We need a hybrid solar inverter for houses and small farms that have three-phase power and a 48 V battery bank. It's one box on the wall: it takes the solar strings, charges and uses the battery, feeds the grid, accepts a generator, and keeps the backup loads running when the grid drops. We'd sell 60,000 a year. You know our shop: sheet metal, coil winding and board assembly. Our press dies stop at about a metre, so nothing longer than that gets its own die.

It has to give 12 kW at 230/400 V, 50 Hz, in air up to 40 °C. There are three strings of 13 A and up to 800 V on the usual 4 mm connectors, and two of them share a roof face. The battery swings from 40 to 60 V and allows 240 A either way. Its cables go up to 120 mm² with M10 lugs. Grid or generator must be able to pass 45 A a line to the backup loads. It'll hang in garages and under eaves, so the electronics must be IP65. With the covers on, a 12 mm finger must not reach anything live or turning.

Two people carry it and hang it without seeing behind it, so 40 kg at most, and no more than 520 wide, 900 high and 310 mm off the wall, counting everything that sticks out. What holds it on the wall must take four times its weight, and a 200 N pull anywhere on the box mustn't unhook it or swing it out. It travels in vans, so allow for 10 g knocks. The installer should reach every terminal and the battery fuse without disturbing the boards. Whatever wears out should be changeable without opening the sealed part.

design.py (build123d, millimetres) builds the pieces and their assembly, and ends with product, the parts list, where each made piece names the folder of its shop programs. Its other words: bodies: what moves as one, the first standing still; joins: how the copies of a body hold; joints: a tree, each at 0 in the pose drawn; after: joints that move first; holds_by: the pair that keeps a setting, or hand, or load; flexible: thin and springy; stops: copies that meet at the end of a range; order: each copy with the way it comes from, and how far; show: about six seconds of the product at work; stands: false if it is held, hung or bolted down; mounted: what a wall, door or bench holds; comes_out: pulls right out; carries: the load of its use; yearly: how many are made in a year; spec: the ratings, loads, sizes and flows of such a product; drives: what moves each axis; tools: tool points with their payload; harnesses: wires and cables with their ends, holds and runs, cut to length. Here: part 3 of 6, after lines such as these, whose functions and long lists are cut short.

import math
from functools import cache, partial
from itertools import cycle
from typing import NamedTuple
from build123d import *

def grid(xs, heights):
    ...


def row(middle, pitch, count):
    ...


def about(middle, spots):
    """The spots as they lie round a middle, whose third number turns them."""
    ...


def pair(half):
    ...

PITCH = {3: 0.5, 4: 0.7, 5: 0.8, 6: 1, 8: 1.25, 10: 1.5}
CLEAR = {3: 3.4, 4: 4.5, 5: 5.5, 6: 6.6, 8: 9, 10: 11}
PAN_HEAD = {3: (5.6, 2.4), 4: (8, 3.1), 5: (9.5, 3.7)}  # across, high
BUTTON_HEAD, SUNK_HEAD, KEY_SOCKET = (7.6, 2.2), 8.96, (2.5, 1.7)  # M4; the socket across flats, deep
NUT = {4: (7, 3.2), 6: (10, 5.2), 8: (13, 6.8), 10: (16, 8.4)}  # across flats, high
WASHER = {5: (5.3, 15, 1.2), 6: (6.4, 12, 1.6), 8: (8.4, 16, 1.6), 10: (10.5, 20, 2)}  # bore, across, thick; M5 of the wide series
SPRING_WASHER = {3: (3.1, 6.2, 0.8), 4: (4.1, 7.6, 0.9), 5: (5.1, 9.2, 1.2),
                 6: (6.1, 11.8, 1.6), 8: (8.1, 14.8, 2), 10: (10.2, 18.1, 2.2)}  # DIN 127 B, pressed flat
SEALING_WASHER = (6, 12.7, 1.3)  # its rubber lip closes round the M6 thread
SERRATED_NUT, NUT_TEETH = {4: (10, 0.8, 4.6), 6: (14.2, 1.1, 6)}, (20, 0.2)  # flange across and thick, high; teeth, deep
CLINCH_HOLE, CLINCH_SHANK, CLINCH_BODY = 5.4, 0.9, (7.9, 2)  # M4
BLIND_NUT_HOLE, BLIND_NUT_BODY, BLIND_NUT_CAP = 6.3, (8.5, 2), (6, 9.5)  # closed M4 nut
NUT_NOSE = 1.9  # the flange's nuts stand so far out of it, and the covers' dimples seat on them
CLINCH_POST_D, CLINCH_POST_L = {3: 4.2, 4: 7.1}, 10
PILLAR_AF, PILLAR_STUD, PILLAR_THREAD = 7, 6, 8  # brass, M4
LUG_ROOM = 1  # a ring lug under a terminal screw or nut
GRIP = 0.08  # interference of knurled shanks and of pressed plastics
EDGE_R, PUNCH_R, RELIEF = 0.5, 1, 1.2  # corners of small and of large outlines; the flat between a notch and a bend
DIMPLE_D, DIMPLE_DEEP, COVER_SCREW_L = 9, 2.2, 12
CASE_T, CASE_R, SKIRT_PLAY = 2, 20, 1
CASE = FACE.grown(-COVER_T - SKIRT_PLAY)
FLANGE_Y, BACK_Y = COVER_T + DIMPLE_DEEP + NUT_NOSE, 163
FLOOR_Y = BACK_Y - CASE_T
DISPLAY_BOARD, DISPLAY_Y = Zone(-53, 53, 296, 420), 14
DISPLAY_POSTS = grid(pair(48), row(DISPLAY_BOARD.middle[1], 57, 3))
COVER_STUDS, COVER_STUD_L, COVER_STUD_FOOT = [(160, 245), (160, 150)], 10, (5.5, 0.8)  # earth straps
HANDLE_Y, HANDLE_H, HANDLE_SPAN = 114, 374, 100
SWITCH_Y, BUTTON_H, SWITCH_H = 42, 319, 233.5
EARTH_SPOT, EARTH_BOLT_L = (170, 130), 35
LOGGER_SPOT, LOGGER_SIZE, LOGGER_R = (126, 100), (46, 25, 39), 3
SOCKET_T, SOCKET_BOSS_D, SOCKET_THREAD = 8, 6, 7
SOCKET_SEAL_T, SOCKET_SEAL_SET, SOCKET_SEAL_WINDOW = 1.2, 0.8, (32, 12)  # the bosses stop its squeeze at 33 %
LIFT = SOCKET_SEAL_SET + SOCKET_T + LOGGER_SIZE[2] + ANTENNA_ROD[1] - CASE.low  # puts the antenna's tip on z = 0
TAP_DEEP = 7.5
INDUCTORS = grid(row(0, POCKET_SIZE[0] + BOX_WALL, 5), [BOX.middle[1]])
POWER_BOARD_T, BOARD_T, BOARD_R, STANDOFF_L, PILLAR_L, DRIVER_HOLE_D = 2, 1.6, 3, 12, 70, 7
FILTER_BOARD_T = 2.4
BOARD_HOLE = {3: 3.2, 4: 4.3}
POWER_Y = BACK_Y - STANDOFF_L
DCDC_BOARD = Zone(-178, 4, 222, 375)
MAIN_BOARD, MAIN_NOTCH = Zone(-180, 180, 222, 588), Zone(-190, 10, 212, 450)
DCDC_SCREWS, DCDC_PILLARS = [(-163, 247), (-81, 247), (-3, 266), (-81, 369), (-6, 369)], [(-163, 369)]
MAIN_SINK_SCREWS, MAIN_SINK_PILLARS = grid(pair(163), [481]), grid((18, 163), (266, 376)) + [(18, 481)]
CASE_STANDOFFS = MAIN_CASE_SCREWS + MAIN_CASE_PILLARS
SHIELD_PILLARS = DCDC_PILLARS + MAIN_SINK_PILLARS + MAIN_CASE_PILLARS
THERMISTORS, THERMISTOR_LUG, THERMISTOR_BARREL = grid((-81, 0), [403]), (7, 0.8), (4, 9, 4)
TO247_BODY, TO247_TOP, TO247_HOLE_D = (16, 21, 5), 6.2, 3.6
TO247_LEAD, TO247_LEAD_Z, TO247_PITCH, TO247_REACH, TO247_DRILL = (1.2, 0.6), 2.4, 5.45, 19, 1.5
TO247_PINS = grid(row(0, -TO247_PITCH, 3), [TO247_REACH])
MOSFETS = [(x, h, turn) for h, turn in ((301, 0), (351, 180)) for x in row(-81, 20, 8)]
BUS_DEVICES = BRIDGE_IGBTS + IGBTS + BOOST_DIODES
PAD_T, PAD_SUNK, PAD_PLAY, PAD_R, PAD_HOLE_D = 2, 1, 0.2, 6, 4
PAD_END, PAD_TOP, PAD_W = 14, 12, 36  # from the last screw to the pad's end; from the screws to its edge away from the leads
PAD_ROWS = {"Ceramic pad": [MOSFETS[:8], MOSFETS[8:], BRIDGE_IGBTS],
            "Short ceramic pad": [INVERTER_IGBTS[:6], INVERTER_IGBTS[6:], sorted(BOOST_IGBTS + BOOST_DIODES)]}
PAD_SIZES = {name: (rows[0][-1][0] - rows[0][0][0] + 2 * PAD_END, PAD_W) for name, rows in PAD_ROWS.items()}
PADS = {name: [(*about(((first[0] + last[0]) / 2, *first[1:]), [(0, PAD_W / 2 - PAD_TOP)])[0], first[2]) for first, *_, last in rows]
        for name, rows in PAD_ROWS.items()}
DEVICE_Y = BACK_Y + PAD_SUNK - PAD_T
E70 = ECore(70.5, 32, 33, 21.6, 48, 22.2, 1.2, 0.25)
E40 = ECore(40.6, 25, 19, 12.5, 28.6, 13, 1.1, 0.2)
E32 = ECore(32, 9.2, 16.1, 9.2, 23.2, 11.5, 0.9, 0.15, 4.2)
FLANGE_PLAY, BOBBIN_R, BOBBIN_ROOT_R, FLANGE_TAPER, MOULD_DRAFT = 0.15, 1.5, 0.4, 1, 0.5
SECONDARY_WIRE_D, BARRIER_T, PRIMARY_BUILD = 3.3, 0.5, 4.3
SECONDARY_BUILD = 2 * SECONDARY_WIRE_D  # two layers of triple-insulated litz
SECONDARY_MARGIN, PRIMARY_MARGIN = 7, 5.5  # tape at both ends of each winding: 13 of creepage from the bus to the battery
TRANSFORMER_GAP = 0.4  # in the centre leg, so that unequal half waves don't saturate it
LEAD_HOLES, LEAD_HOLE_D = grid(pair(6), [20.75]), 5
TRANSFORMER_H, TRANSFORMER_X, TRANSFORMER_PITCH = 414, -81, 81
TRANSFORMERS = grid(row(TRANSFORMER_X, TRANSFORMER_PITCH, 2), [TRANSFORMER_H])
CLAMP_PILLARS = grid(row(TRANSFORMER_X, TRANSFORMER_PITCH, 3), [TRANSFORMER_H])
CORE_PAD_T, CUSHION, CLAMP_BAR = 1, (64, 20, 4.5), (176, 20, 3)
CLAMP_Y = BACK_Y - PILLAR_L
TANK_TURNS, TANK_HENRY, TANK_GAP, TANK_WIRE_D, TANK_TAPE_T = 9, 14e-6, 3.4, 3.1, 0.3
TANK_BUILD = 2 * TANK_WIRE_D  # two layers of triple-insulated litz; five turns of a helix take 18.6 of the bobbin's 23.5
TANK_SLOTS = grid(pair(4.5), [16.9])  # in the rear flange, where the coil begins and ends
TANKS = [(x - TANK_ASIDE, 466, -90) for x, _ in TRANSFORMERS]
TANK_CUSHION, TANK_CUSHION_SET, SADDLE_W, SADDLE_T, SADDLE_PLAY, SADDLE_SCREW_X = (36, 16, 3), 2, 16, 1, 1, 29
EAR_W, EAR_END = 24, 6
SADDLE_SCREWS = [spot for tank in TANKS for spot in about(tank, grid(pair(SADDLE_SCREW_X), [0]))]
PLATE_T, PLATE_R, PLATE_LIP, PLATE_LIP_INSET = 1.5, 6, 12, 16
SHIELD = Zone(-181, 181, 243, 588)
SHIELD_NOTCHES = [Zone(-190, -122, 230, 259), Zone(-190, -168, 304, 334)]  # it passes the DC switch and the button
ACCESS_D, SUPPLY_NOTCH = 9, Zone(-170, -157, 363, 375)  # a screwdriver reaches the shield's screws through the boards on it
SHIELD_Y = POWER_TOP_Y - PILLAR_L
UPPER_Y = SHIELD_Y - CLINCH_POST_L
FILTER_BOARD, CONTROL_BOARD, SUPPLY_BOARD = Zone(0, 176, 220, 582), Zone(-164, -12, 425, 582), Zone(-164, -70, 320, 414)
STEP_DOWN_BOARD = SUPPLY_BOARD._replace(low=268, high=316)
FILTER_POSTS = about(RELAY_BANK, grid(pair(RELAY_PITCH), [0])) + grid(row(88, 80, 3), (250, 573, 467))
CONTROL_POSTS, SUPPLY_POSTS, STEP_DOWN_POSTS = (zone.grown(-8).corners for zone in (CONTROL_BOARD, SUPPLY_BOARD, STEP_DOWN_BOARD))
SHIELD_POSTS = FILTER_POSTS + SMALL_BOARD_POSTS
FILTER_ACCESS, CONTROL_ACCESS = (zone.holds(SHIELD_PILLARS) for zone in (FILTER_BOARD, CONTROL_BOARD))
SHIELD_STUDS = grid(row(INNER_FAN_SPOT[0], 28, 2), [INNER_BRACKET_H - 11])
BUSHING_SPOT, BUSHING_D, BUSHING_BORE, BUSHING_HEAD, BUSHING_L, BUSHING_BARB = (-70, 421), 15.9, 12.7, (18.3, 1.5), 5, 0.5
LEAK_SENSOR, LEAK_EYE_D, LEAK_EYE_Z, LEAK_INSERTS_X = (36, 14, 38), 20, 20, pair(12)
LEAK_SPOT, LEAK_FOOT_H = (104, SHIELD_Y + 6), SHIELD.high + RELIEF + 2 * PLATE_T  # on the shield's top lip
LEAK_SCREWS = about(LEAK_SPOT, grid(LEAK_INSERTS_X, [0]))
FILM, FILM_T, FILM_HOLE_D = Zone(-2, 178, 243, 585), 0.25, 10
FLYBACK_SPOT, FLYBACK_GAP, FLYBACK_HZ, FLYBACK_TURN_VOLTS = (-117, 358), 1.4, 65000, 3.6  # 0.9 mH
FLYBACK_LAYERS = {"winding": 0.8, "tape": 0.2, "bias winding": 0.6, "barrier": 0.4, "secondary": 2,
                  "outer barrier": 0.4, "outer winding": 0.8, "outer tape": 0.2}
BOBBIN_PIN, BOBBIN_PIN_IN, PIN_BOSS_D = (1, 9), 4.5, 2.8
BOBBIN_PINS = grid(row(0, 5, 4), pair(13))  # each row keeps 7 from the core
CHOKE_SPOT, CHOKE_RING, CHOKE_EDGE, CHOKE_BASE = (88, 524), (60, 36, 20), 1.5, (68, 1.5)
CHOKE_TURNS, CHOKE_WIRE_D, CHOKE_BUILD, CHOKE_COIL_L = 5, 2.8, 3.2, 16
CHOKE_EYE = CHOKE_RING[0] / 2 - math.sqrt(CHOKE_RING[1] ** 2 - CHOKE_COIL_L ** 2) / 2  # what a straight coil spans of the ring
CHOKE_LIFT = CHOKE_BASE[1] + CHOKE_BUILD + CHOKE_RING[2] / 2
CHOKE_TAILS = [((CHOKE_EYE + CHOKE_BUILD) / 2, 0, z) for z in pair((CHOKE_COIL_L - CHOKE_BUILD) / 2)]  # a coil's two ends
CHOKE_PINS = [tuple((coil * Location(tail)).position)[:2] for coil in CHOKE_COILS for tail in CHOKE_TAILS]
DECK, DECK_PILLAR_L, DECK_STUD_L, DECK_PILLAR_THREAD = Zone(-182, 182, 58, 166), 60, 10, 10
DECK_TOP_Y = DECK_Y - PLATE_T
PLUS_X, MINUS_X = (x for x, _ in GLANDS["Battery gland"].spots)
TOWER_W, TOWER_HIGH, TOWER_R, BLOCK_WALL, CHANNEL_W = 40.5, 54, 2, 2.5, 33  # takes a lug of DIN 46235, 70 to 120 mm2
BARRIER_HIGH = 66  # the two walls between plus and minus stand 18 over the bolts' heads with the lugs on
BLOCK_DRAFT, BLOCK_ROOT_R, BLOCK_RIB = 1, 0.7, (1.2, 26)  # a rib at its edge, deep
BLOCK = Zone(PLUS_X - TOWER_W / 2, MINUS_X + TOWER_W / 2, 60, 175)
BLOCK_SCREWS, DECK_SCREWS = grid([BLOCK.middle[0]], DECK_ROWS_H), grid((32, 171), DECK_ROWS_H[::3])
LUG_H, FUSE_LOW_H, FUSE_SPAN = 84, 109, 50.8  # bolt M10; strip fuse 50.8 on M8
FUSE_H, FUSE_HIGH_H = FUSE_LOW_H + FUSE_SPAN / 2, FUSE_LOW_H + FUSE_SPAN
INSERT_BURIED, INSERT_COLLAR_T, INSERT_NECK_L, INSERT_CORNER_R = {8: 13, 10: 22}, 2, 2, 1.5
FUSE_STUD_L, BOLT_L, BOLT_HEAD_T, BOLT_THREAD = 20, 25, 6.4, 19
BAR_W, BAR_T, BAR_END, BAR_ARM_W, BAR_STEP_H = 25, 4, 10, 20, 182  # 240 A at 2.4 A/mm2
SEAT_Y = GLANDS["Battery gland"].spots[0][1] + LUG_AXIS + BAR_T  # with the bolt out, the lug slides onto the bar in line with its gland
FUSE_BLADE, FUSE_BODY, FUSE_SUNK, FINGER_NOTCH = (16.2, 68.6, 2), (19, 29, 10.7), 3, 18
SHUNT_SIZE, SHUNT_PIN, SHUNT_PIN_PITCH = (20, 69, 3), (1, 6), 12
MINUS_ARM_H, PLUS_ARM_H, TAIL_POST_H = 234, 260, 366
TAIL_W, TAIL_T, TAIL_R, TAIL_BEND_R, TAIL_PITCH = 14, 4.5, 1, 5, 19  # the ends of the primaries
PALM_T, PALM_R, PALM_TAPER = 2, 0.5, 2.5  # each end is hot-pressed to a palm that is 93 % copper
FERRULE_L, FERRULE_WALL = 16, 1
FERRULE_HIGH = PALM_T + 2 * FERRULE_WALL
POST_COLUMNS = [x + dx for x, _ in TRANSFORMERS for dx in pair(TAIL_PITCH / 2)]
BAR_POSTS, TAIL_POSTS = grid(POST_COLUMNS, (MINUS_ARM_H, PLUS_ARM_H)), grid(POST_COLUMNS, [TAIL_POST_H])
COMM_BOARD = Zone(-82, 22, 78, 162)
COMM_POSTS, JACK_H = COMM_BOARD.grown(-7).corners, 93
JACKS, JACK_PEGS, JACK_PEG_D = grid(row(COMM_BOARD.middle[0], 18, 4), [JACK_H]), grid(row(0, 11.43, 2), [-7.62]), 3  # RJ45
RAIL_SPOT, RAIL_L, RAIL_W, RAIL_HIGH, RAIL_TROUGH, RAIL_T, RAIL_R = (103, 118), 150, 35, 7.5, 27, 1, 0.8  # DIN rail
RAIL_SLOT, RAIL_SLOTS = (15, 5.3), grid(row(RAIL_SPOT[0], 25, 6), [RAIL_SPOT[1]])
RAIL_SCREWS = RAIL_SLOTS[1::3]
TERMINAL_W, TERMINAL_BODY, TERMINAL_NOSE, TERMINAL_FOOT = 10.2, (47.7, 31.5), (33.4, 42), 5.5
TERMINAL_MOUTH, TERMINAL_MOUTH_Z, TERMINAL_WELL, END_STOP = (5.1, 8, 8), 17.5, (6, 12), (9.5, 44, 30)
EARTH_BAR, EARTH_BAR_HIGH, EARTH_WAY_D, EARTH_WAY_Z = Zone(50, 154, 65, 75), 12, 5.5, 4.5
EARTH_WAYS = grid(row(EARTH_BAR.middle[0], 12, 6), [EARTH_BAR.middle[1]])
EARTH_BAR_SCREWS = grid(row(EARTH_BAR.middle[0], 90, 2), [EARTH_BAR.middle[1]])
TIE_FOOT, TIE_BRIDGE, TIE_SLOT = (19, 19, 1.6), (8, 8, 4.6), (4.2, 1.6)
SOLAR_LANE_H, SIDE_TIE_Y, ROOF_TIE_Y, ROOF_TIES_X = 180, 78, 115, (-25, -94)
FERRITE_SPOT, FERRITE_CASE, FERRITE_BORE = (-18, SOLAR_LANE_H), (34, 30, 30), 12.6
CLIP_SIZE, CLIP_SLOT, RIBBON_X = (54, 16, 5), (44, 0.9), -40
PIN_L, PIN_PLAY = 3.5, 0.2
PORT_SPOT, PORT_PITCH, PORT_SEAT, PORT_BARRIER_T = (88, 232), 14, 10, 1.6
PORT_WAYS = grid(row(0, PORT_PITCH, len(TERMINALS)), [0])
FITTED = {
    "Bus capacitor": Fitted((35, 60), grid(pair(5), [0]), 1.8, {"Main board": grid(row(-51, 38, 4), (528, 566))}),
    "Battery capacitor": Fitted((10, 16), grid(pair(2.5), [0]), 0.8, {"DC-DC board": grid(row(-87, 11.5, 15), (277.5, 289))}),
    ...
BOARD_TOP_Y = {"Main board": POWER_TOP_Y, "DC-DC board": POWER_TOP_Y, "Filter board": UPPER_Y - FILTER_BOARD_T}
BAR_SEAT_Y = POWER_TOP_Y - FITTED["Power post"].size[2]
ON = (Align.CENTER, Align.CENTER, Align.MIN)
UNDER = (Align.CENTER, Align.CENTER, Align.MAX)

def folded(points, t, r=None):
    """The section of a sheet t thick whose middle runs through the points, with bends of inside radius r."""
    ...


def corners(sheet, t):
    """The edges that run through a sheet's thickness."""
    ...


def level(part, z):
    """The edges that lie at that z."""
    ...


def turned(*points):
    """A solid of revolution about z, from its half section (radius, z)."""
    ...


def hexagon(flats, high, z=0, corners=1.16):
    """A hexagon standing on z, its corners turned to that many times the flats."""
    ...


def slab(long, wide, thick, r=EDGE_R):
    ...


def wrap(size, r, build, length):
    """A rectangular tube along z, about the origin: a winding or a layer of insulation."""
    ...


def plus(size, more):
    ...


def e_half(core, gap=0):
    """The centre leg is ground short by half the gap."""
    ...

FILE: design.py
def bobbin_sizes(core):
    """The bore at its waist, the tube's outside, and the length between the flanges."""
    bore = plus((core.leg, core.deep), 2 * core.play)
    return bore, plus(bore, 2 * core.wall), 2 * (core.window_high - core.wall - FLANGE_PLAY)


def flange_size(core):
    return plus((core.leg, core.deep + 2 * core.apron), core.window - core.leg - 4 * FLANGE_PLAY)


def bobbin(core):
    """A tube between two flanges, which thin toward their rims so that the mould's jaws draw."""
    bore, tube, length = bobbin_sizes(core)
    flange = flange_size(core)
    taper = (flange[1] - tube[1]) / 2 * math.tan(math.radians(FLANGE_TAPER))
    with BuildPart() as former:
        with BuildSketch():
            RectangleRounded(*tube, BOBBIN_R)
        extrude(amount=length / 2)
        for size, z in ((tube, 0), (flange, taper), (flange, core.wall)):
            with BuildSketch(Plane.XY.offset(length / 2 + z)):
                RectangleRounded(*size, BOBBIN_R)
        loft(ruled=True)
        fillet(level(former, length / 2), BOBBIN_ROOT_R)
        with BuildSketch():
            RectangleRounded(*bore, 2 * FLANGE_PLAY)
        extrude(amount=core.window_high, taper=-MOULD_DRAFT, mode=Mode.SUBTRACT)
        mirror(about=Plane.XY)
    return former.part


def layer(core, under, build, length=None):
    """A winding on the bobbin, over layers that are so thick together; from flange to flange, unless its length is given."""
    _, tube, room = bobbin_sizes(core)
    with BuildPart() as wound:
        add(wrap(plus(tube, 2 * under), BOBBIN_R + under, build, length or room))
        if not under:
            fillet([edge for face in wound.faces().filter_by(Plane.XY) for edge in face.inner_wires()[0].edges()], BOBBIN_ROOT_R)
    return wound.part


def make_transformer_core():
    return e_half(E70, TRANSFORMER_GAP)


def make_transformer_bobbin():
    """Both leads leave through holes in the upper flange."""
    with BuildPart() as former:
        add(bobbin(E70))
        with BuildSketch(Plane.XY.offset(E70.window_high)):
            with Locations(LEAD_HOLES):
                Circle(LEAD_HOLE_D / 2)
        extrude(amount=-2 * E70.wall, taper=2 * MOULD_DRAFT, mode=Mode.SUBTRACT)
    return former.part


def between(margin):
    """What two margins leave of the bobbin's length."""
    return bobbin_sizes(E70)[2] - 2 * margin


def make_secondary_winding():
    return layer(E70, 0, SECONDARY_BUILD, between(SECONDARY_MARGIN))


def make_secondary_margin():
    return layer(E70, 0, SECONDARY_BUILD, SECONDARY_MARGIN)


def make_lead_margin():
    """The secondary's two sleeved ends are bedded in it."""
    with BuildPart() as margin:
        add(make_secondary_margin())
        with Locations(LEAD_HOLES):
            Hole(LEAD_HOLE_D / 2)
    return margin.part


def make_primary_margin():
    return layer(E70, SECONDARY_BUILD + BARRIER_T, PRIMARY_BUILD, PRIMARY_MARGIN)


def make_winding_barrier():
    return layer(E70, SECONDARY_BUILD, BARRIER_T)


def make_primary_winding():
    """Two turns of flat litz side by side. The rear turn's tail runs straight to its post; the front turn's steps back to the other."""
    under, (_, tube, _) = SECONDARY_BUILD + BARRIER_T, bobbin_sizes(E70)
    root, post = -tube[1] / 2 - under - BARRIER_T, TAIL_POST_H - TRANSFORMER_H
    tip, heel = row(post, FERRULE_L, 2)
    neck = heel + PALM_TAPER
    step = neck + PALM_R + TAIL_BEND_R
    (left, right), z = pair(TAIL_PITCH / 2), BACK_Y - CORE_PAD_T - E70.high - BAR_SEAT_Y + FERRULE_HIGH / 2
    with BuildLine() as straight:
        Line((left, neck, z), (left, root, z))
    with BuildLine() as stepped:
        FilletPolyline((right, neck, z), (right, step, z), (right, step, -z), (right, root, -z), radius=TAIL_BEND_R)
    with BuildPart() as coil:
        add(layer(E70, under, PRIMARY_BUILD, between(PRIMARY_MARGIN)))
        for run in (straight.wire(), stepped.wire()):
            with BuildSketch(Plane(run @ 0, x_dir=(1, 0, 0), z_dir=run % 0)):
                RectangleRounded(TAIL_W, TAIL_T, TAIL_R)
            sweep(path=run)
        for x in (left, right):
            for y, thick, r in ((tip, PALM_T, PALM_R), (heel, PALM_T, PALM_R), (neck, TAIL_T, TAIL_R)):
                with BuildSketch(Plane((x, y, z), x_dir=(1, 0, 0), z_dir=(0, 1, 0))):
                    RectangleRounded(TAIL_W, thick, r)
            loft(ruled=True)
        with Locations(grid((left, right), [post])):
            Hole(CLEAR[5] / 2)
    return coil.part


def make_primary_ferrule():
    """A flat tube that is hot-crimped on a tail's palm, whose strands are burnt bare and pressed solid; its post's screw is the origin."""
    with BuildPart() as ferrule:
        with Locations(Location((0, 0, FERRULE_HIGH / 2), (90, 0, 0))):
            add(wrap((TAIL_W, PALM_T), PALM_R, FERRULE_WALL, FERRULE_L))
        Hole(CLEAR[5] / 2)
    return ferrule.part


def make_core_pad():
    return slab(E70.long, E70.deep, CORE_PAD_T)


def make_core_cushion():
    return slab(*CUSHION)


def make_clamp_bar():
    long, wide, thick = CLAMP_BAR
    with BuildPart() as bar:
        with BuildSketch() as outline:
            Rectangle(long, wide)
            for x, h, _ in TANKS:
                with Locations((x - TRANSFORMER_X, 0)):
                    Rectangle(EAR_W, h + SADDLE_SCREW_X + EAR_END - TRANSFORMER_H, align=(Align.CENTER, Align.MIN))
            fillet(outline.vertices(), BOARD_R)
            with Locations((-TRANSFORMER_X, -TRANSFORMER_H)):
                for spots, d in ((CLAMP_PILLARS, CLEAR[4]), (SADDLE_SCREWS, CLINCH_HOLE)):
                    with Locations(spots):
                        Circle(d / 2, mode=Mode.SUBTRACT)
        extrude(amount=thick)
    return bar.part


def make_tank_core():
    return e_half(E40, TANK_GAP)


def make_tank_bobbin():
    """Both leads leave through slots in the lower flange, which are open to its rim."""
    with BuildPart() as former:
        add(bobbin(E40))
        with BuildSketch(Plane.XY.offset(-E40.window_high)):
            with Locations([(x, y + TANK_BUILD / 2) for x, y in TANK_SLOTS]):
                SlotCenterToCenter(TANK_BUILD, LEAD_HOLE_D, rotation=90)
        extrude(amount=2 * E40.wall, taper=2 * MOULD_DRAFT, mode=Mode.SUBTRACT)
    return former.part


def make_tank_winding():
    return layer(E40, 0, TANK_BUILD)


def make_tank_barrier():
    return layer(E40, TANK_BUILD, TANK_TAPE_T)


def make_tank_cushion():
    return slab(*TANK_CUSHION)


def make_tank_saddle():
    """Its feet are z = 0; through the cushion it presses the core on the clamp bar's ear."""
    t, foot = SADDLE_T, SADDLE_SCREW_X + EAR_END
    leg, top = E40.long / 2 + SADDLE_PLAY + t / 2, 2 * E40.high + TANK_CUSHION_SET + t / 2
    with BuildPart() as saddle:
        with BuildSketch(Plane.XZ):
            add(folded([(-foot, t / 2), (-leg, t / 2), (-leg, top), (leg, top), (leg, t / 2), (foot, t / 2)], t))
        extrude(amount=SADDLE_W / 2, both=True)
        fillet(corners(saddle, t), BOARD_R)
        with Locations(grid(pair(SADDLE_SCREW_X), [0])):
            Hole(CLEAR[4] / 2)
    return saddle.part


def make_flyback_core():
    return e_half(E32, FLYBACK_GAP)


def make_flyback_bobbin():
    """It stands on two rows of bosses with the pins; the windings' ends pass between them and are soldered to the pins."""
    root = FLANGE_PLAY - E32.window_high
    with BuildPart() as former:
        add(bobbin(E32))
        with BuildSketch(Plane.XY.offset(root)):
            with Locations(BOBBIN_PINS):
                Circle(PIN_BOSS_D / 2)
        extrude(amount=-root - E32.high, taper=2 * MOULD_DRAFT)
        fillet(level(former, root).filter_by(lambda edge: edge.is_closed), BOBBIN_ROOT_R)
        with Locations([(x, y, -E32.high) for x, y in BOBBIN_PINS]):
            Cylinder((BOBBIN_PIN[0] - GRIP) / 2, BOBBIN_PIN_IN, align=ON, mode=Mode.SUBTRACT)
    return former.part


def make_bobbin_pin():
    return shank(*BOBBIN_PIN)


def flyback_layer(name):
    builds = list(FLYBACK_LAYERS.values())
    return layer(E32, sum(builds[:list(FLYBACK_LAYERS).index(name)]), FLYBACK_LAYERS[name])


def make_flyback_winding():
    return flyback_layer("winding")


def make_flyback_tape():
    return flyback_layer("tape")


def make_flyback_bias_winding():
    return flyback_layer("bias winding")


def make_flyback_barrier():
    return flyback_layer("barrier")


def make_flyback_secondary():
    return flyback_layer("secondary")


def make_flyback_outer_barrier():
    return flyback_layer("outer barrier")


def make_flyback_outer_winding():
    return flyback_layer("outer winding")


def make_flyback_outer_tape():
    return flyback_layer("outer tape")


def make_choke_core():
    outer, inner, high = CHOKE_RING
    with BuildPart() as ring:
        Cylinder(outer / 2, high)
        Hole(inner / 2)
        chamfer(ring.edges().filter_by(GeomType.CIRCLE), CHOKE_EDGE)
    return ring.part


def make_choke_winding():
    """One of four: L1, L2, L3 and N. Its ends run down through the base and the board."""
    with BuildPart() as coil:
        add(wrap((CHOKE_EYE, CHOKE_RING[2]), CHOKE_EDGE, CHOKE_BUILD, CHOKE_COIL_L))  # its turns lie parallel
        with Locations([Location(tail, (90, 0, 0)) for tail in CHOKE_TAILS]):
            Cylinder(CHOKE_WIRE_D / 2, CHOKE_LIFT + PIN_L, align=ON)
    return coil.part


def make_choke_base():
    with BuildPart() as base:
        add(slab(CHOKE_BASE[0], *CHOKE_BASE, 2 * PLATE_R))
        with Locations(CHOKE_PINS):
            Hole((CHOKE_WIRE_D + PIN_PLAY) / 2)
    return base.part

# ---------------------------------------------------------------- boards and what is soldered to them
def board(name, zone, thick, screws, devices=(), notch=None, screw_d=4, pins=(), access=()):
    holes = [(screws, BOARD_HOLE[screw_d]), (devices, DRIVER_HOLE_D), (access, ACCESS_D),
             ([lead for device in devices for lead in about(device, TO247_PINS)], TO247_DRILL)]
    holes += [([pin for spot in part.spots.get(name, []) for pin in about(spot, part.pins)], part.pin_d + PIN_PLAY)
              for part in FITTED.values()]
    holes += [(spots, d + PIN_PLAY) for spots, d in pins]
    with BuildPart() as laminate:
        with BuildSketch() as outline:
            Rectangle(*zone.size)
            if notch:
                with Locations(zone.local([notch.middle])):
                    Rectangle(*notch.size, mode=Mode.SUBTRACT)
            fillet(outline.vertices(), BOARD_R)
            for spots, d in holes:
                if spots:
                    with Locations(zone.local(spots)):
                        Circle(d / 2, mode=Mode.SUBTRACT)
        extrude(amount=thick)
    return laminate.part


def make_main_board():
    """Two boost stages, three three-level legs, the bus and the bridges on the transformers' bus side."""
    screws = MAIN_SINK_SCREWS + MAIN_SINK_PILLARS + CASE_STANDOFFS
    return board("Main board", MAIN_BOARD, POWER_BOARD_T, screws, BUS_DEVICES, MAIN_NOTCH)


def make_dc_dc_board():
    """Two full bridges on the battery side, two MOSFETs to a switch."""
    return board("DC-DC board", DCDC_BOARD, POWER_BOARD_T, DCDC_SCREWS + DCDC_PILLARS, MOSFETS)


def make_filter_board():
    return board("Filter board", FILTER_BOARD, FILTER_BOARD_T, FILTER_POSTS, pins=[(about(CHOKE_SPOT, CHOKE_PINS), CHOKE_WIRE_D)],
                 access=FILTER_ACCESS)


def make_control_board():
    return board("Control board", CONTROL_BOARD, BOARD_T, CONTROL_POSTS, access=CONTROL_ACCESS)


def make_supply_board():
    return board("Supply board", SUPPLY_BOARD, BOARD_T, SUPPLY_POSTS, notch=SUPPLY_NOTCH, pins=[(about(FLYBACK_SPOT, BOBBIN_PINS), BOBBIN_PIN[0])])


def make_step_down_board():
    return board("Step-down board", STEP_DOWN_BOARD, BOARD_T, STEP_DOWN_POSTS)


def make_communication_board():
    return board("Communication board", COMM_BOARD, BOARD_T, COMM_POSTS, pins=[(about(jack, JACK_PEGS), JACK_PEG_D) for jack in JACKS])


def make_display_board():
    return board("Display board", DISPLAY_BOARD, BOARD_T, DISPLAY_POSTS, screw_d=3)


@cache
def make_to247():
    """Its back is z = 0, its screw the origin; the leads leave toward +y and are bent up."""
    tip = DEVICE_Y - POWER_Y + PIN_L
    with BuildPart() as device:
        with Locations((0, TO247_BODY[1] / 2 - TO247_TOP, 0)):
            Box(*TO247_BODY, align=ON)
        chamfer(device.edges().group_by(Axis.Z)[-1], 0.5)
        lead = folded([(TO247_TOP, TO247_LEAD_Z), (TO247_REACH, TO247_LEAD_Z), (TO247_REACH, tip)], TO247_LEAD[1])
        with BuildSketch(*[Plane.YZ.offset(x) for x in row(0, TO247_PITCH, 3)]):
            add(lead)
        extrude(amount=TO247_LEAD[0] / 2, both=True)
        Hole(TO247_HOLE_D / 2)
    return device.part


def pad_holes(name):
    return [(x - PADS[name][0][0], PAD_TOP - PAD_W / 2) for x, _, _ in PAD_ROWS[name][0]]


def ceramic_pad(name):
    """The devices' leads lie toward +y."""
    with BuildPart() as pad:  # both faces get heat-conducting paste
        with BuildSketch():
            RectangleRounded(*PAD_SIZES[name], PAD_R)
            with Locations(pad_holes(name)):
                Circle(PAD_HOLE_D / 2, mode=Mode.SUBTRACT)
        extrude(amount=PAD_T)
    return pad.part


def make_ceramic_pad():
    return ceramic_pad("Ceramic pad")


def make_short_ceramic_pad():
    return ceramic_pad("Short ceramic pad")


def make_thermistor():
    across, thick = THERMISTOR_LUG
    with BuildPart() as sensor:
        Cylinder(across / 2, thick, align=ON)
        Box(THERMISTOR_BARREL[0], across, thick, align=(Align.CENTER, Align.MAX, Align.MIN))
        with Locations((0, -0.7 * across, 0)):
            Box(*THERMISTOR_BARREL, align=(Align.CENTER, Align.MAX, Align.MIN))
        Hole(CLEAR[3] / 2)
    return sensor.part


def make_fitted(name, thread=None):
    """A can, a moulded box or a tapped post on its pins; the board's top is z = 0."""
    size, pins, pin_d, _ = FITTED[name]
    with BuildPart() as part:
        if len(size) == 2:
            Cylinder(size[0] / 2, size[1], align=ON)
        else:
            Box(*size, align=ON)
        chamfer(part.edges().group_by(Axis.Z)[-1], 0.03 * size[0])
        with Locations(pins):
            Cylinder(pin_d / 2, PIN_L, align=UNDER)
        with Locations((0, 0, size[-1])):
            if thread:
                Cylinder(thread / 2, size[-1] - 0.4, align=UNDER, mode=Mode.SUBTRACT)
            elif len(size) == 2:
                Cylinder(0.38 * size[0], 0.4, align=UNDER, mode=Mode.SUBTRACT)  # the vent inside the sleeve's rim
    return part.part


def make_port_strip():
    """Each lug lies between two barriers, which keep it from turning."""
    (long, wide, high), pins, pin_d, _ = FITTED["Port strip"]
    with BuildPart() as strip:
        Box(long, wide, high, align=ON)
        chamfer(strip.edges().group_by(Axis.Z)[-1].filter_by(Axis.X), PORT_BARRIER_T)
        with Locations([(x, y, PORT_SEAT) for x, y in PORT_WAYS]):
            Box(PORT_PITCH - PORT_BARRIER_T, wide, high, align=ON, mode=Mode.SUBTRACT)
            Cylinder(4 / 2, PILLAR_THREAD, align=UNDER, mode=Mode.SUBTRACT)
        with Locations(pins):
            Cylinder(pin_d / 2, PIN_L, align=UNDER)
    return strip.part


def make_varistor(name):
    """The disc's coat runs down its leads, and seats it on the board."""
    (across, thick, high), pins, pin_d, _ = FITTED[name]
    with BuildPart() as disc:
        with Locations(Location((0, 0, high - across / 2), (90, 0, 0))):
            Cylinder(across / 2, thick)
        fillet(disc.edges().filter_by(GeomType.CIRCLE), thick / 3)
        with Locations(pins):
            Cone(thick / 4, thick / 3, high / 3, align=ON)
            Cylinder(pin_d / 2, PIN_L, align=UNDER)
    return disc.part


def make_balancing_resistor():
    """One across each bus capacitor; it gets warm, and the beads on its leads hold it clear of the board."""
    (long, across, high), ((left, _), (right, _)), pin_d, _ = FITTED["Balancing resistor"]
    axis = high - across / 2
    with BuildPart() as resistor:
        with BuildLine(Plane.XZ):
            FilletPolyline((left, -PIN_L), (left, axis), (right, axis), (right, -PIN_L), radius=pin_d)
        with BuildSketch(Plane((left, 0, -PIN_L), z_dir=(0, 0, 1))):
            Circle(pin_d / 2)
        sweep()
        with Locations(Location((0, 0, axis), (0, 90, 0))):
            Cylinder(across / 2, long)
        with Locations(grid((left, right), [0])):
            Cylinder(across / 4, high - across, align=ON)  # beads
    return resistor.part


def lipped_plate(zone, holes, notches=()):
    """A plate whose top and bottom edges are folded toward -z; its rear face is z = 0."""
    edge = zone.size[1] / 2 + RELIEF + 1.5 * PLATE_T
    with BuildPart() as plate:
        with BuildSketch(Plane.YZ):
            add(folded([(-edge, PLATE_T - PLATE_LIP), (-edge, PLATE_T / 2), (edge, PLATE_T / 2), (edge, PLATE_T - PLATE_LIP)], PLATE_T))
        extrude(amount=zone.size[0] / 2 - PLATE_LIP_INSET, both=True)
        Box(*zone.size, PLATE_T, align=ON)
        for notch in notches:
            with Locations(zone.local([notch.middle])):
                Box(*notch.size, 2 * PLATE_LIP, mode=Mode.SUBTRACT)
        left, *inner, right = corners(plate, PLATE_T).group_by(Axis.X)
        fillet([edge for column in inner for edge in column], PUNCH_R)
        fillet(left + right, PLATE_R)
        for spots, d in holes:
            with Locations(zone.local(spots)):
                Cylinder(d / 2, PLATE_T, align=ON, mode=Mode.SUBTRACT)
    return plate.part


def make_shield_plate():
    with BuildPart() as shield:
        add(lipped_plate(SHIELD, [(SHIELD_PILLARS, CLEAR[4]), (SHIELD_POSTS, CLINCH_POST_D[4]), (SHIELD_STUDS, 4),
                                  ([BUSHING_SPOT], BUSHING_D)], SHIELD_NOTCHES))
        with BuildSketch(Plane.XZ.offset(SHIELD.middle[1] - LEAK_FOOT_H)):
            with Locations([(x, SHIELD_Y - y) for x, y in LEAK_SCREWS]):
                Circle(CLEAR[3] / 2)
        extrude(amount=PLATE_T, mode=Mode.SUBTRACT)
    return shield.part


def make_leakage_sensor():
    """The inverter's four lines pass its eye, along y."""
    wide, thick, high = LEAK_SENSOR
    with BuildPart() as sensor:
        with BuildSketch(Plane.XZ) as face:
            Rectangle(wide, high, align=(Align.CENTER, Align.MIN))
            fillet(face.vertices().group_by(Axis.Y)[-1], 0.45 * wide)
            with Locations((0, LEAK_EYE_Z)):
                Circle(LEAK_EYE_D / 2, mode=Mode.SUBTRACT)
        extrude(amount=thick / 2, both=True)
        fillet(sensor.edges().filter_by(Plane.XZ), PUNCH_R)
        with Locations(grid(LEAK_INSERTS_X, [0])):
            Cylinder(3 / 2, TAP_DEEP, align=ON, mode=Mode.SUBTRACT)
    return sensor.part


def make_snap_bushing():
    """Its head bears on z = 0, and four barbed fingers catch behind the plate."""
    r, bore, (head_d, head_t) = BUSHING_D / 2, BUSHING_BORE / 2, BUSHING_HEAD
    with BuildPart() as bushing:
        add(turned((bore, head_t), (head_d / 2, head_t), (head_d / 2, 0), (r, 0), (r, -PLATE_T), (r + BUSHING_BARB, -PLATE_T),
                   (r - BUSHING_BARB, -BUSHING_L), (bore, -BUSHING_L)))
        fillet(bushing.edges().group_by(Axis.Z)[-1], head_t / 2)
        for turn in (0, 90):
            Box(head_d, head_t, BUSHING_L, rotation=(0, 0, turn), align=UNDER, mode=Mode.SUBTRACT)
    return bushing.part


def make_insulating_sheet():
    passed = FILTER_POSTS + FILM.holds(SHIELD_PILLARS)
    with BuildPart() as film:
        add(slab(*FILM.size, FILM_T, BOARD_R))
        with Locations(FILM.local(passed)):
            Hole(FILM_HOLE_D / 2)
    return film.part


# ---------------------------------------------------------------- wiring bay
def make_terminal_deck():
    return lipped_plate(DECK, [(BLOCK_SCREWS + DECK_SCREWS, CLEAR[4]), (COMM_POSTS, CLINCH_POST_D[4]),
                               (RAIL_SCREWS + EARTH_BAR_SCREWS, CLINCH_HOLE)])


@cache
def block_insert(d):
    """The bar is clamped on its collar, z = 0; the hexagon under the neck is buried in the block, and is rounded so as not to notch it."""
    with BuildPart() as insert:
        with BuildSketch(Plane.XY.offset(-INSERT_BURIED[d])) as section:
            RegularPolygon(NUT[d][0] / 2, 6, major_radius=False)
            fillet(section.vertices(), INSERT_CORNER_R)
        extrude(amount=INSERT_BURIED[d] - INSERT_COLLAR_T - INSERT_NECK_L)
        Cylinder(WASHER[d][1] / 2, INSERT_COLLAR_T, align=UNDER)
        fillet(insert.edges().filter_by(Plane.XY).sort_by(Axis.Z)[:-1], BLOCK_ROOT_R)
        Cylinder(NUT[d][0] / 2 - 1, INSERT_BURIED[d], align=UNDER)
    return insert.part


def make_fuse_stud():
    foot = block_insert(8)
    with BuildPart() as stud:
        Cylinder(8 / 2, FUSE_STUD_L, align=ON)
        chamfer(stud.edges().sort_by(Axis.Z)[-1], PITCH[8] / 2)
        add(foot)
    return stud.part


def make_battery_insert():
    foot = block_insert(10)
    with BuildPart() as insert:
        add(foot)
        Hole(10 / 2, BOLT_THREAD)
    return insert.part


def make_battery_bolt():
    with BuildPart() as bolt:
        add(hexagon(NUT[10][0], BOLT_HEAD_T))
        add(shank(10, BOLT_L))
    return bolt.part


BLOCK_INSERTS = {10: grid((PLUS_X, MINUS_X), [LUG_H]), 8: grid((PLUS_X, MINUS_X), (FUSE_LOW_H, FUSE_HIGH_H))}


def tower_hollows(towers, seat):
    """The room under the seats, round a boss for each insert and the ribs that lead the nuts' torque into the walls."""
    ceiling, rib_z = seat - BLOCK_WALL, seat - BLOCK_RIB[1]
    with BuildPart() as hollows:
        with BuildSketch():
            with Locations(towers):
                RectangleRounded(*plus((TOWER_W, BLOCK.size[1]), -2 * BLOCK_WALL), TOWER_R)
        extrude(amount=ceiling, taper=BLOCK_DRAFT)
        for d, spots in BLOCK_INSERTS.items():
            with BuildSketch(Plane.XY.offset(ceiling - INSERT_BURIED[d])):
                with Locations(BLOCK.local(spots)):
                    Circle(NUT[d][0] / 2 + BLOCK_WALL + 1)
            extrude(amount=INSERT_BURIED[d], taper=-BLOCK_DRAFT, mode=Mode.SUBTRACT)
            with BuildSketch(Plane.XY.offset(rib_z)):
                with Locations(BLOCK.local(spots)):
                    Rectangle(TOWER_W, BLOCK_RIB[0])
            extrude(amount=BLOCK_RIB[1], taper=-BLOCK_DRAFT, mode=Mode.SUBTRACT)
        rib_ends = hollows.edges().filter_by(lambda edge: abs((edge % 0.5).Z) > 0.9 and edge.center().Z > rib_z)
        rib_roots = [edge for buried in INSERT_BURIED.values() for edge in level(hollows, ceiling - buried) if edge.geom_type != GeomType.CIRCLE]
        fillet(level(hollows, ceiling) + rib_ends + rib_roots, BLOCK_ROOT_R)
    return hollows.part


def make_battery_block():
    """Two hollow towers with barriers along their seats, joined by a web that is screwed to the deck."""
    towers, long, seat = BLOCK.local(grid((PLUS_X, MINUS_X), [BLOCK.middle[1]])), BLOCK.size[1], DECK_TOP_Y - SEAT_Y
    hollows, inserts = tower_hollows(towers, seat), {d: block_insert(d) for d in BLOCK_INSERTS}
    with BuildPart() as block:
        with BuildSketch():
            with Locations(towers):
                RectangleRounded(TOWER_W, long, TOWER_R)
        extrude(amount=BARRIER_HIGH, taper=BLOCK_DRAFT)
        Box(MINUS_X - PLUS_X, long - 2 * BLOCK_WALL, BLOCK_WALL, align=ON)
        with BuildSketch(Plane.XY.offset(seat)):
            with Locations(towers):
                Rectangle(CHANNEL_W, 2 * long)
        extrude(amount=TOWER_HIGH, taper=-BLOCK_DRAFT, mode=Mode.SUBTRACT)
        with Locations([(x, 0, TOWER_HIGH) for x in pair(BLOCK.size[0] / 2)]):  # the outer barriers are lower
            Box(TOWER_W, long, BARRIER_HIGH, align=ON, mode=Mode.SUBTRACT)
        fillet((level(block, seat) + level(block, BLOCK_WALL)).filter_by(Axis.Y), BLOCK_ROOT_R)
        with BuildSketch(Plane.XY.offset(seat + BAR_T)):  # fingers reach the fuse through both its barriers
            with Locations(BLOCK.local([(PLUS_X, FUSE_H)])):
                Rectangle(TOWER_W, FINGER_NOTCH)
        extrude(amount=TOWER_HIGH, taper=-3 * BLOCK_DRAFT, mode=Mode.SUBTRACT)
        fillet(level(block, seat + BAR_T).filter_by(Axis.X), TOWER_R)
        add(hollows, mode=Mode.SUBTRACT)
        for d, spots in BLOCK_INSERTS.items():
            with Locations([(x, y, seat) for x, y in BLOCK.local(spots)]):
                add(inserts[d], mode=Mode.SUBTRACT)
        with Locations(BLOCK.local(BLOCK_SCREWS)):
            Hole(CLEAR[4] / 2)
    return block.part


def make_terminal_bar():
    """Bar end 25: the battery lug's hole, the origin, stands 12.5 from the end."""
    with BuildPart() as bar:
        with BuildSketch():
            with Locations((0, -BAR_W / 2)):
                RectangleRounded(BAR_W, BAR_W / 2 + FUSE_LOW_H - LUG_H + BAR_END, BAR_T / 2, align=(Align.CENTER, Align.MIN))
            Circle(CLEAR[10] / 2, mode=Mode.SUBTRACT)
            with Locations((0, FUSE_LOW_H - LUG_H)):
                Circle(CLEAR[8] / 2, mode=Mode.SUBTRACT)
        extrude(amount=BAR_T)
    return bar.part


def busbar(x, arm_h):
    """From the upper stud, the origin, back behind the DC switch to an arm over four posts."""
    step, arm, low = BAR_STEP_H - FUSE_HIGH_H, arm_h - FUSE_HIGH_H, SEAT_Y - BAR_SEAT_Y
    posts = [(column - x, arm) for column in POST_COLUMNS]
    left, right = min(posts[0][0] - BAR_END, -BAR_W / 2), posts[-1][0] + BAR_END
    with BuildPart() as bar:
        with BuildSketch(Plane.YZ):
            add(folded([(-BAR_END, BAR_T / 2), (step, BAR_T / 2), (step, low + BAR_T / 2), (arm, low + BAR_T / 2)], BAR_T, 1.25 * BAR_T))
        extrude(amount=BAR_W / 2, both=True)
        with Locations((left, arm, low)):
            Box(right - left, BAR_ARM_W, BAR_T, align=(Align.MIN, Align.CENTER, Align.MIN))
        fillet(corners(bar, BAR_T), BAR_T / 2)
        Hole(CLEAR[8] / 2)
        with Locations(posts):
            Hole(CLEAR[5] / 2)
    return bar.part


def make_plus_busbar():
    return busbar(PLUS_X, PLUS_ARM_H)


def make_minus_busbar():
    return busbar(MINUS_X, MINUS_ARM_H)


def make_battery_fuse():
    with BuildPart() as fuse:
        with Locations((0, 0, -FUSE_SUNK)):
            Box(*FUSE_BODY, align=ON)
        chamfer(fuse.edges(), 1)
        add(slab(*FUSE_BLADE, 2))
        with GridLocations(0, FUSE_SPAN, 1, 2):
            Hole(8.7 / 2)
    return fuse.part


def make_battery_shunt():
    with BuildPart() as shunt:
        add(slab(*SHUNT_SIZE, 2))
        with GridLocations(0, FUSE_SPAN, 1, 2):
            Hole(CLEAR[8] / 2)
        with GridLocations(0, SHUNT_PIN_PITCH, 1, 2):
            Cylinder(SHUNT_PIN[0] / 2, SHUNT_SIZE[2] + SHUNT_PIN[1], align=ON)  # sense pins
    return shunt.part


def make_terminal_rail():
    lip, wall, low, high = RAIL_W / 2, (RAIL_TROUGH - RAIL_T) / 2, RAIL_T / 2, RAIL_HIGH - RAIL_T / 2
    with BuildPart() as rail:
        with BuildSketch(Plane.YZ):
            add(folded([(-lip, high), (-wall, high), (-wall, low), (wall, low), (wall, high), (lip, high)], RAIL_T, RAIL_R))
        extrude(amount=RAIL_L / 2, both=True)
        with BuildSketch():
            with Locations([(x - RAIL_SPOT[0], 0) for x, _ in RAIL_SLOTS]):
                SlotOverall(*RAIL_SLOT)
        extrude(amount=RAIL_T, mode=Mode.SUBTRACT)
    return rail.part


def rail_block(wide, long, high):
    """A block with a DIN foot; the rail's face is z = 0."""
    with BuildPart() as block:
        Box(wide, long, high, align=ON)
        Box(wide, long, TERMINAL_FOOT, align=UNDER)
        Box(wide, RAIL_W - 3, TERMINAL_FOOT, align=UNDER, mode=Mode.SUBTRACT)
        Box(wide, RAIL_W + 0.2, RAIL_T + 0.2, align=UNDER, mode=Mode.SUBTRACT)
    return block.part


def make_ac_terminal():
    with BuildPart() as terminal:
        add(rail_block(TERMINAL_W, *TERMINAL_BODY))
        Box(TERMINAL_W, *TERMINAL_NOSE, align=ON)
        with Locations([(0, y, TERMINAL_MOUTH_Z) for y in pair((TERMINAL_BODY[0] - TERMINAL_MOUTH[1]) / 2)]):
            Box(*TERMINAL_MOUTH, mode=Mode.SUBTRACT)
        with Locations([(0, y, TERMINAL_NOSE[1]) for y in pair(TERMINAL_NOSE[0] / 3)]):
            Cylinder(TERMINAL_WELL[0] / 2, TERMINAL_WELL[1], align=UNDER, mode=Mode.SUBTRACT)  # wells of the clamp screws
    return terminal.part


def make_end_stop():
    return rail_block(*END_STOP)


def make_earth_bar():
    ways = EARTH_BAR.local(EARTH_WAYS)
    with BuildPart() as bar:
        Box(*EARTH_BAR.size, EARTH_BAR_HIGH, align=ON)
        with Locations([(x, y, EARTH_WAY_Z) for x, y in ways]):
            Cylinder(EARTH_WAY_D / 2, EARTH_BAR.size[1], rotation=(90, 0, 0), mode=Mode.SUBTRACT)
            Cylinder(4 / 2, EARTH_BAR_HIGH, align=ON, mode=Mode.SUBTRACT)
        with Locations(EARTH_BAR.local(EARTH_BAR_SCREWS)):
            Hole(CLEAR[4] / 2)
    return bar.part


def make_tie_mount():
    with BuildPart() as mount:
        add(slab(*TIE_FOOT, BOARD_R))
        Box(*TIE_BRIDGE, align=ON)
        with Locations((0, 0, TIE_FOOT[2])):
            for turn in (0, 90):
                Box(TIE_BRIDGE[0], *TIE_SLOT, rotation=(0, 0, turn), align=ON, mode=Mode.SUBTRACT)
    return mount.part


def make_ferrite_clamp():
    """Two half sleeves in a case that is snapped shut round the bundle, along x; its foot is z = 0."""
    long, wide, high = FERRITE_CASE
    with BuildPart() as clamp:
        Box(long, wide, high, align=ON)
        chamfer(clamp.edges().filter_by(Axis.X), wide / 4)
        add(slab(long, TIE_FOOT[1], TIE_FOOT[2]))
        with Locations(Location((0, 0, high / 2), (0, 90, 0))):
            Box(high / 5, wide + 3, long / 2)  # hinge and latch
            Cylinder(FERRITE_BORE / 2, long, mode=Mode.SUBTRACT)
    return clamp.part


def make_ribbon_clip():
    """Its lid is snapped shut over the ribbon."""
    with BuildPart() as clip:
        add(slab(*CLIP_SIZE, PUNCH_R))
        with Locations((0, 0, CLIP_SIZE[2] / 2)):
            Box(CLIP_SLOT[0], CLIP_SIZE[1], CLIP_SLOT[1], mode=Mode.SUBTRACT)
    return clip.part


# ---------------------------------------------------------------- fasteners
def shank(d, length):
    tip = 0.12 * d
    return turned((0, 0), (d / 2, 0), (d / 2, tip - length), (d / 2 - tip, -length), (0, -length))


@cache
def make_pan_screw(d, length):
    across, high = PAN_HEAD[d]
    with BuildPart() as screw:
        Cylinder(across / 2, high, align=ON)
        fillet(screw.edges().sort_by(Axis.Z)[-1], high / 2)
        add(shank(d, length))
        for plane in (Plane.XZ, Plane.YZ):  # cross recess
            with BuildSketch(plane):
                Polygon((-d / 2, high), (-d / 8, 0.3 * high), (d / 8, 0.3 * high), (d / 2, high), align=None)
            extrude(amount=d / 10, both=True, mode=Mode.SUBTRACT)
    return screw.part


def key_socket(top):
    with BuildPart() as socket:
        with BuildSketch(Plane.XY.offset(top)):
            RegularPolygon(KEY_SOCKET[0] / 2, 6, major_radius=False)
        extrude(amount=-KEY_SOCKET[1])
    return socket.part


@cache
def make_button_screw(length):
    across, high = BUTTON_HEAD
    with BuildPart() as screw:
        with BuildSketch(Plane.XZ):
            with BuildLine():
                Polyline((0.22 * across, high), (0, high), (0, 0), (across / 2, 0), (across / 2, 0.15 * high))
                RadiusArc((across / 2, 0.15 * high), (0.22 * across, high), -0.55 * across)
            make_face()
        revolve(axis=Axis.Z)
        add(shank(4, length))
        add(key_socket(high), mode=Mode.SUBTRACT)
    return screw.part


@cache
def make_sunk_screw(length):
    with BuildPart() as screw:
        Cone(0, SUNK_HEAD / 2, SUNK_HEAD / 2, align=UNDER)
        add(shank(4, length))
        add(key_socket(0), mode=Mode.SUBTRACT)
    return screw.part


def make_earth_bolt():
    """A stud bolt, locked in the wall by a nut on each side; the lugs go under two more."""
    with BuildPart() as bolt:
        Cylinder(6 / 2, EARTH_BOLT_L)
        chamfer(bolt.edges().filter_by(GeomType.CIRCLE), PITCH[6] / 2)
    return bolt.part


@cache
def make_nut(d, flats, high):
    with BuildPart() as nut:
        add(hexagon(flats, high))
        Hole(d / 2)
    return nut.part


def sleeve(bore, across, high):
    return turned((bore / 2, 0), (across / 2, 0), (across / 2, high), (bore / 2, high))


def make_washer(d):
    return sleeve(*WASHER[d])


def make_spring_washer(d):
    _, across, thick = SPRING_WASHER[d]
    with BuildPart() as washer:
        add(sleeve(*SPRING_WASHER[d]))
        with Locations(Location((across / 2, 0, thick / 2), (30, 0, 0))):  # the slanting split
            Box(across, thick / 4, 4 * thick, mode=Mode.SUBTRACT)
    return washer.part


def make_washer_screw(d, length):
    """Its captive spring washer bears on z = 0."""
    screw, washer, thick = make_pan_screw(d, length), make_spring_washer(d), SPRING_WASHER[d][2]
    with BuildPart() as both:
        add(washer)
        with Locations((0, 0, thick)):
            add(screw)
    return both.part


@cache
def make_serrated_nut(d):
    (across, edge, high), flats, (teeth, deep) = SERRATED_NUT[d], NUT[d][0], NUT_TEETH
    with BuildPart() as nut:
        add(hexagon(flats, high))
        add(turned((0, 0), (across / 2, 0), (across / 2, edge), (0, edge + across / 5)))
        with PolarLocations(across / 2, teeth):
            Box(across - flats, 2 * deep, 2 * deep, mode=Mode.SUBTRACT)
        Hole(d / 2)
    return nut.part


@cache
def make_clinch_nut():
    r, high = CLINCH_BODY[0] / 2, CLINCH_BODY[1]
    return turned((2, -CLINCH_SHANK), (CLINCH_HOLE / 2, -CLINCH_SHANK), (CLINCH_HOLE / 2, 0), (r, 0), (r, high), (2, high))


@cache
def make_blind_nut():
    (body_d, body_t), (cap_d, cap_l), knurl = BLIND_NUT_BODY, BLIND_NUT_CAP, (BLIND_NUT_HOLE + GRIP) / 2
    return turned((2, -CASE_T), (knurl, -CASE_T), (knurl, 0), (body_d / 2, 0), (body_d / 2, body_t),
                  (cap_d / 2, body_t), (cap_d / 2, cap_l), (0, cap_l), (0, cap_l - 1), (2, cap_l - 1))


def make_flange_nut():
    body = make_blind_nut()
    with BuildPart() as nut:
        add(body)
        with Locations((0, 0, -CASE_T - NUT_NOSE)):
            add(sleeve(4, BLIND_NUT_CAP[0], NUT_NOSE))
    return nut.part


def make_clinch_post(d, length=CLINCH_POST_L):
    return sleeve(d, CLINCH_POST_D[d], length)


def make_blind_post():
    r, floor = (CLINCH_POST_D[4] + GRIP) / 2, STANDOFF_L - PILLAR_THREAD
    return turned((0, 0), (r, 0), (r, STANDOFF_L), (2, STANDOFF_L), (2, floor), (0, floor))


def make_clinch_stud():
    with BuildPart() as stud:
        add(shank(4, DECK_STUD_L), rotation=(180, 0, 0))
    return stud.part


def make_weld_stud():
    with BuildPart() as stud:
        add(shank(4, COVER_STUD_L), rotation=(180, 0, 0))
        Cylinder(COVER_STUD_FOOT[0] / 2, COVER_STUD_FOOT[1], align=ON)
    return stud.part


@cache
def make_pillar(length):
    with BuildPart() as pillar:
        add(hexagon(PILLAR_AF, length), rotation=(0, 0, 30))
        add(shank(4, PILLAR_STUD))
        with Locations((0, 0, length)):
            Cylinder(4 / 2, PILLAR_THREAD, align=UNDER, mode=Mode.SUBTRACT)
    return pillar.part


def make_deck_pillar():
    with BuildPart() as pillar:
        add(hexagon(PILLAR_AF, DECK_PILLAR_L))
        with Locations((0, 0, 0), (0, 0, DECK_PILLAR_L)):
            Cylinder(4 / 2, 2 * DECK_PILLAR_THREAD, mode=Mode.SUBTRACT)
    return pillar.part


# ---------------------------------------------------------------- places
def point(x, y, h):
    return [x, y, h + LIFT]


def front(spots, y, turn=0):
    """Places at depth y whose z points at the viewer; a spot's third number turns it."""
    return [Location(point(x, y, h), (90, 0, turn + sum(more))) for x, h, *more in spots]


def rear(spots, y):
    """Places at depth y whose z points at the wall."""
    return [Location(point(x, y, h), (90, 180, 0)) for x, h in spots]


def upward(spots, h, turn=0):
    return [Location(point(x, y, h), turn) for x, y in spots]


def downward(spots, h, turn=0):
    return [Location(point(x, y, h), (180, 0, turn)) for x, y in spots]


def sideways(y, heights, out=0, hands=pair(1)):
    """Places on the side walls, left first, whose z points outward; out counts from the wall's outer face."""
    return [Location(point(hand * (CASE.right + out), y, h), (90, hand * 90, 0)) for hand in hands for h in heights]


def within(outer, *inner):
    return [a * b for a in outer for b in inner]


def raised(places, by):
    return within(places, Location((0, 0, by)))


def flipped(places):
    return within(places, Rotation(0, 180, 0))


def e_pair(places, core):
    return within(places, Location(), Location((0, 0, 2 * core.high), (0, 180, 0)))


SILL_H = CASE.low + CASE_T
EARTH_LUG_H, EARTH_NUT_H = SILL_H + NUT[6][1], CASE.low - SEALING_WASHER[2]
EARTH_WASHERS = upward([EARTH_SPOT], EARTH_LUG_H + LUG_ROOM) + downward([EARTH_SPOT], EARTH_NUT_H - NUT[6][1])
HANDLE_POSTS_H = row(HANDLE_H, HANDLE_SPAN, 2)
POCKETS = rear(INDUCTORS, BACK_Y)
TRANSFORMER_FEET = front(TRANSFORMERS, BACK_Y - CORE_PAD_T)
INNER_MARGINS, OUTER_MARGINS = (within(TRANSFORMER_FEET, *[Location((0, 0, z)) for z in row(E70.high, between(margin) + margin, 2)])
                                for margin in (SECONDARY_MARGIN, PRIMARY_MARGIN))
TANK_FEET = front(TANKS, CLAMP_Y + 2 * E40.high)
FLYBACK_FOOT = front([FLYBACK_SPOT], UPPER_Y - BOARD_T)
FLYBACK_WOUND = [f"Flyback {name}" for name in FLYBACK_LAYERS]
CHOKE_FOOT = front([CHOKE_SPOT], BOARD_TOP_Y["Filter board"])
CHOKE_MIDDLE = raised(CHOKE_FOOT, CHOKE_LIFT)

BUTTON_PLACE, SWITCH_PLACE = (sideways(SWITCH_Y, [h], hands=[-1]) for h in (BUTTON_H, SWITCH_H))
SOCKET_H = CASE.low - SOCKET_SEAL_SET
LOGGER_PLACE = downward([LOGGER_SPOT], SOCKET_H - SOCKET_T)
BAR_TOP_Y = SEAT_Y - BAR_T
LINK_WASHERS = (front(BLOCK_INSERTS[8][0::2], BAR_TOP_Y - FUSE_BLADE[2]) + front(BLOCK_INSERTS[8][1::2], BAR_TOP_Y - SHUNT_SIZE[2]))
POST_WASHERS = front(BAR_POSTS, BAR_SEAT_Y - BAR_T) + front(TAIL_POSTS, BAR_SEAT_Y - FERRULE_HIGH)
SUNK_Y = (DIMPLE_D - SUNK_HEAD) / 2
TIE_FACES = {"back": partial(front, y=FLOOR_Y), "side": lambda heights: flipped(sideways(SIDE_TIE_Y, heights, -CASE_T, [-1])),
             "sill": partial(upward, h=SILL_H), "roof": partial(downward, h=CASE.high - CASE_T),
             "deck": partial(front, y=DECK_TOP_Y), "shield": partial(front, y=SHIELD_Y - PLATE_T), "shield's rear": partial(rear, y=SHIELD_Y)}
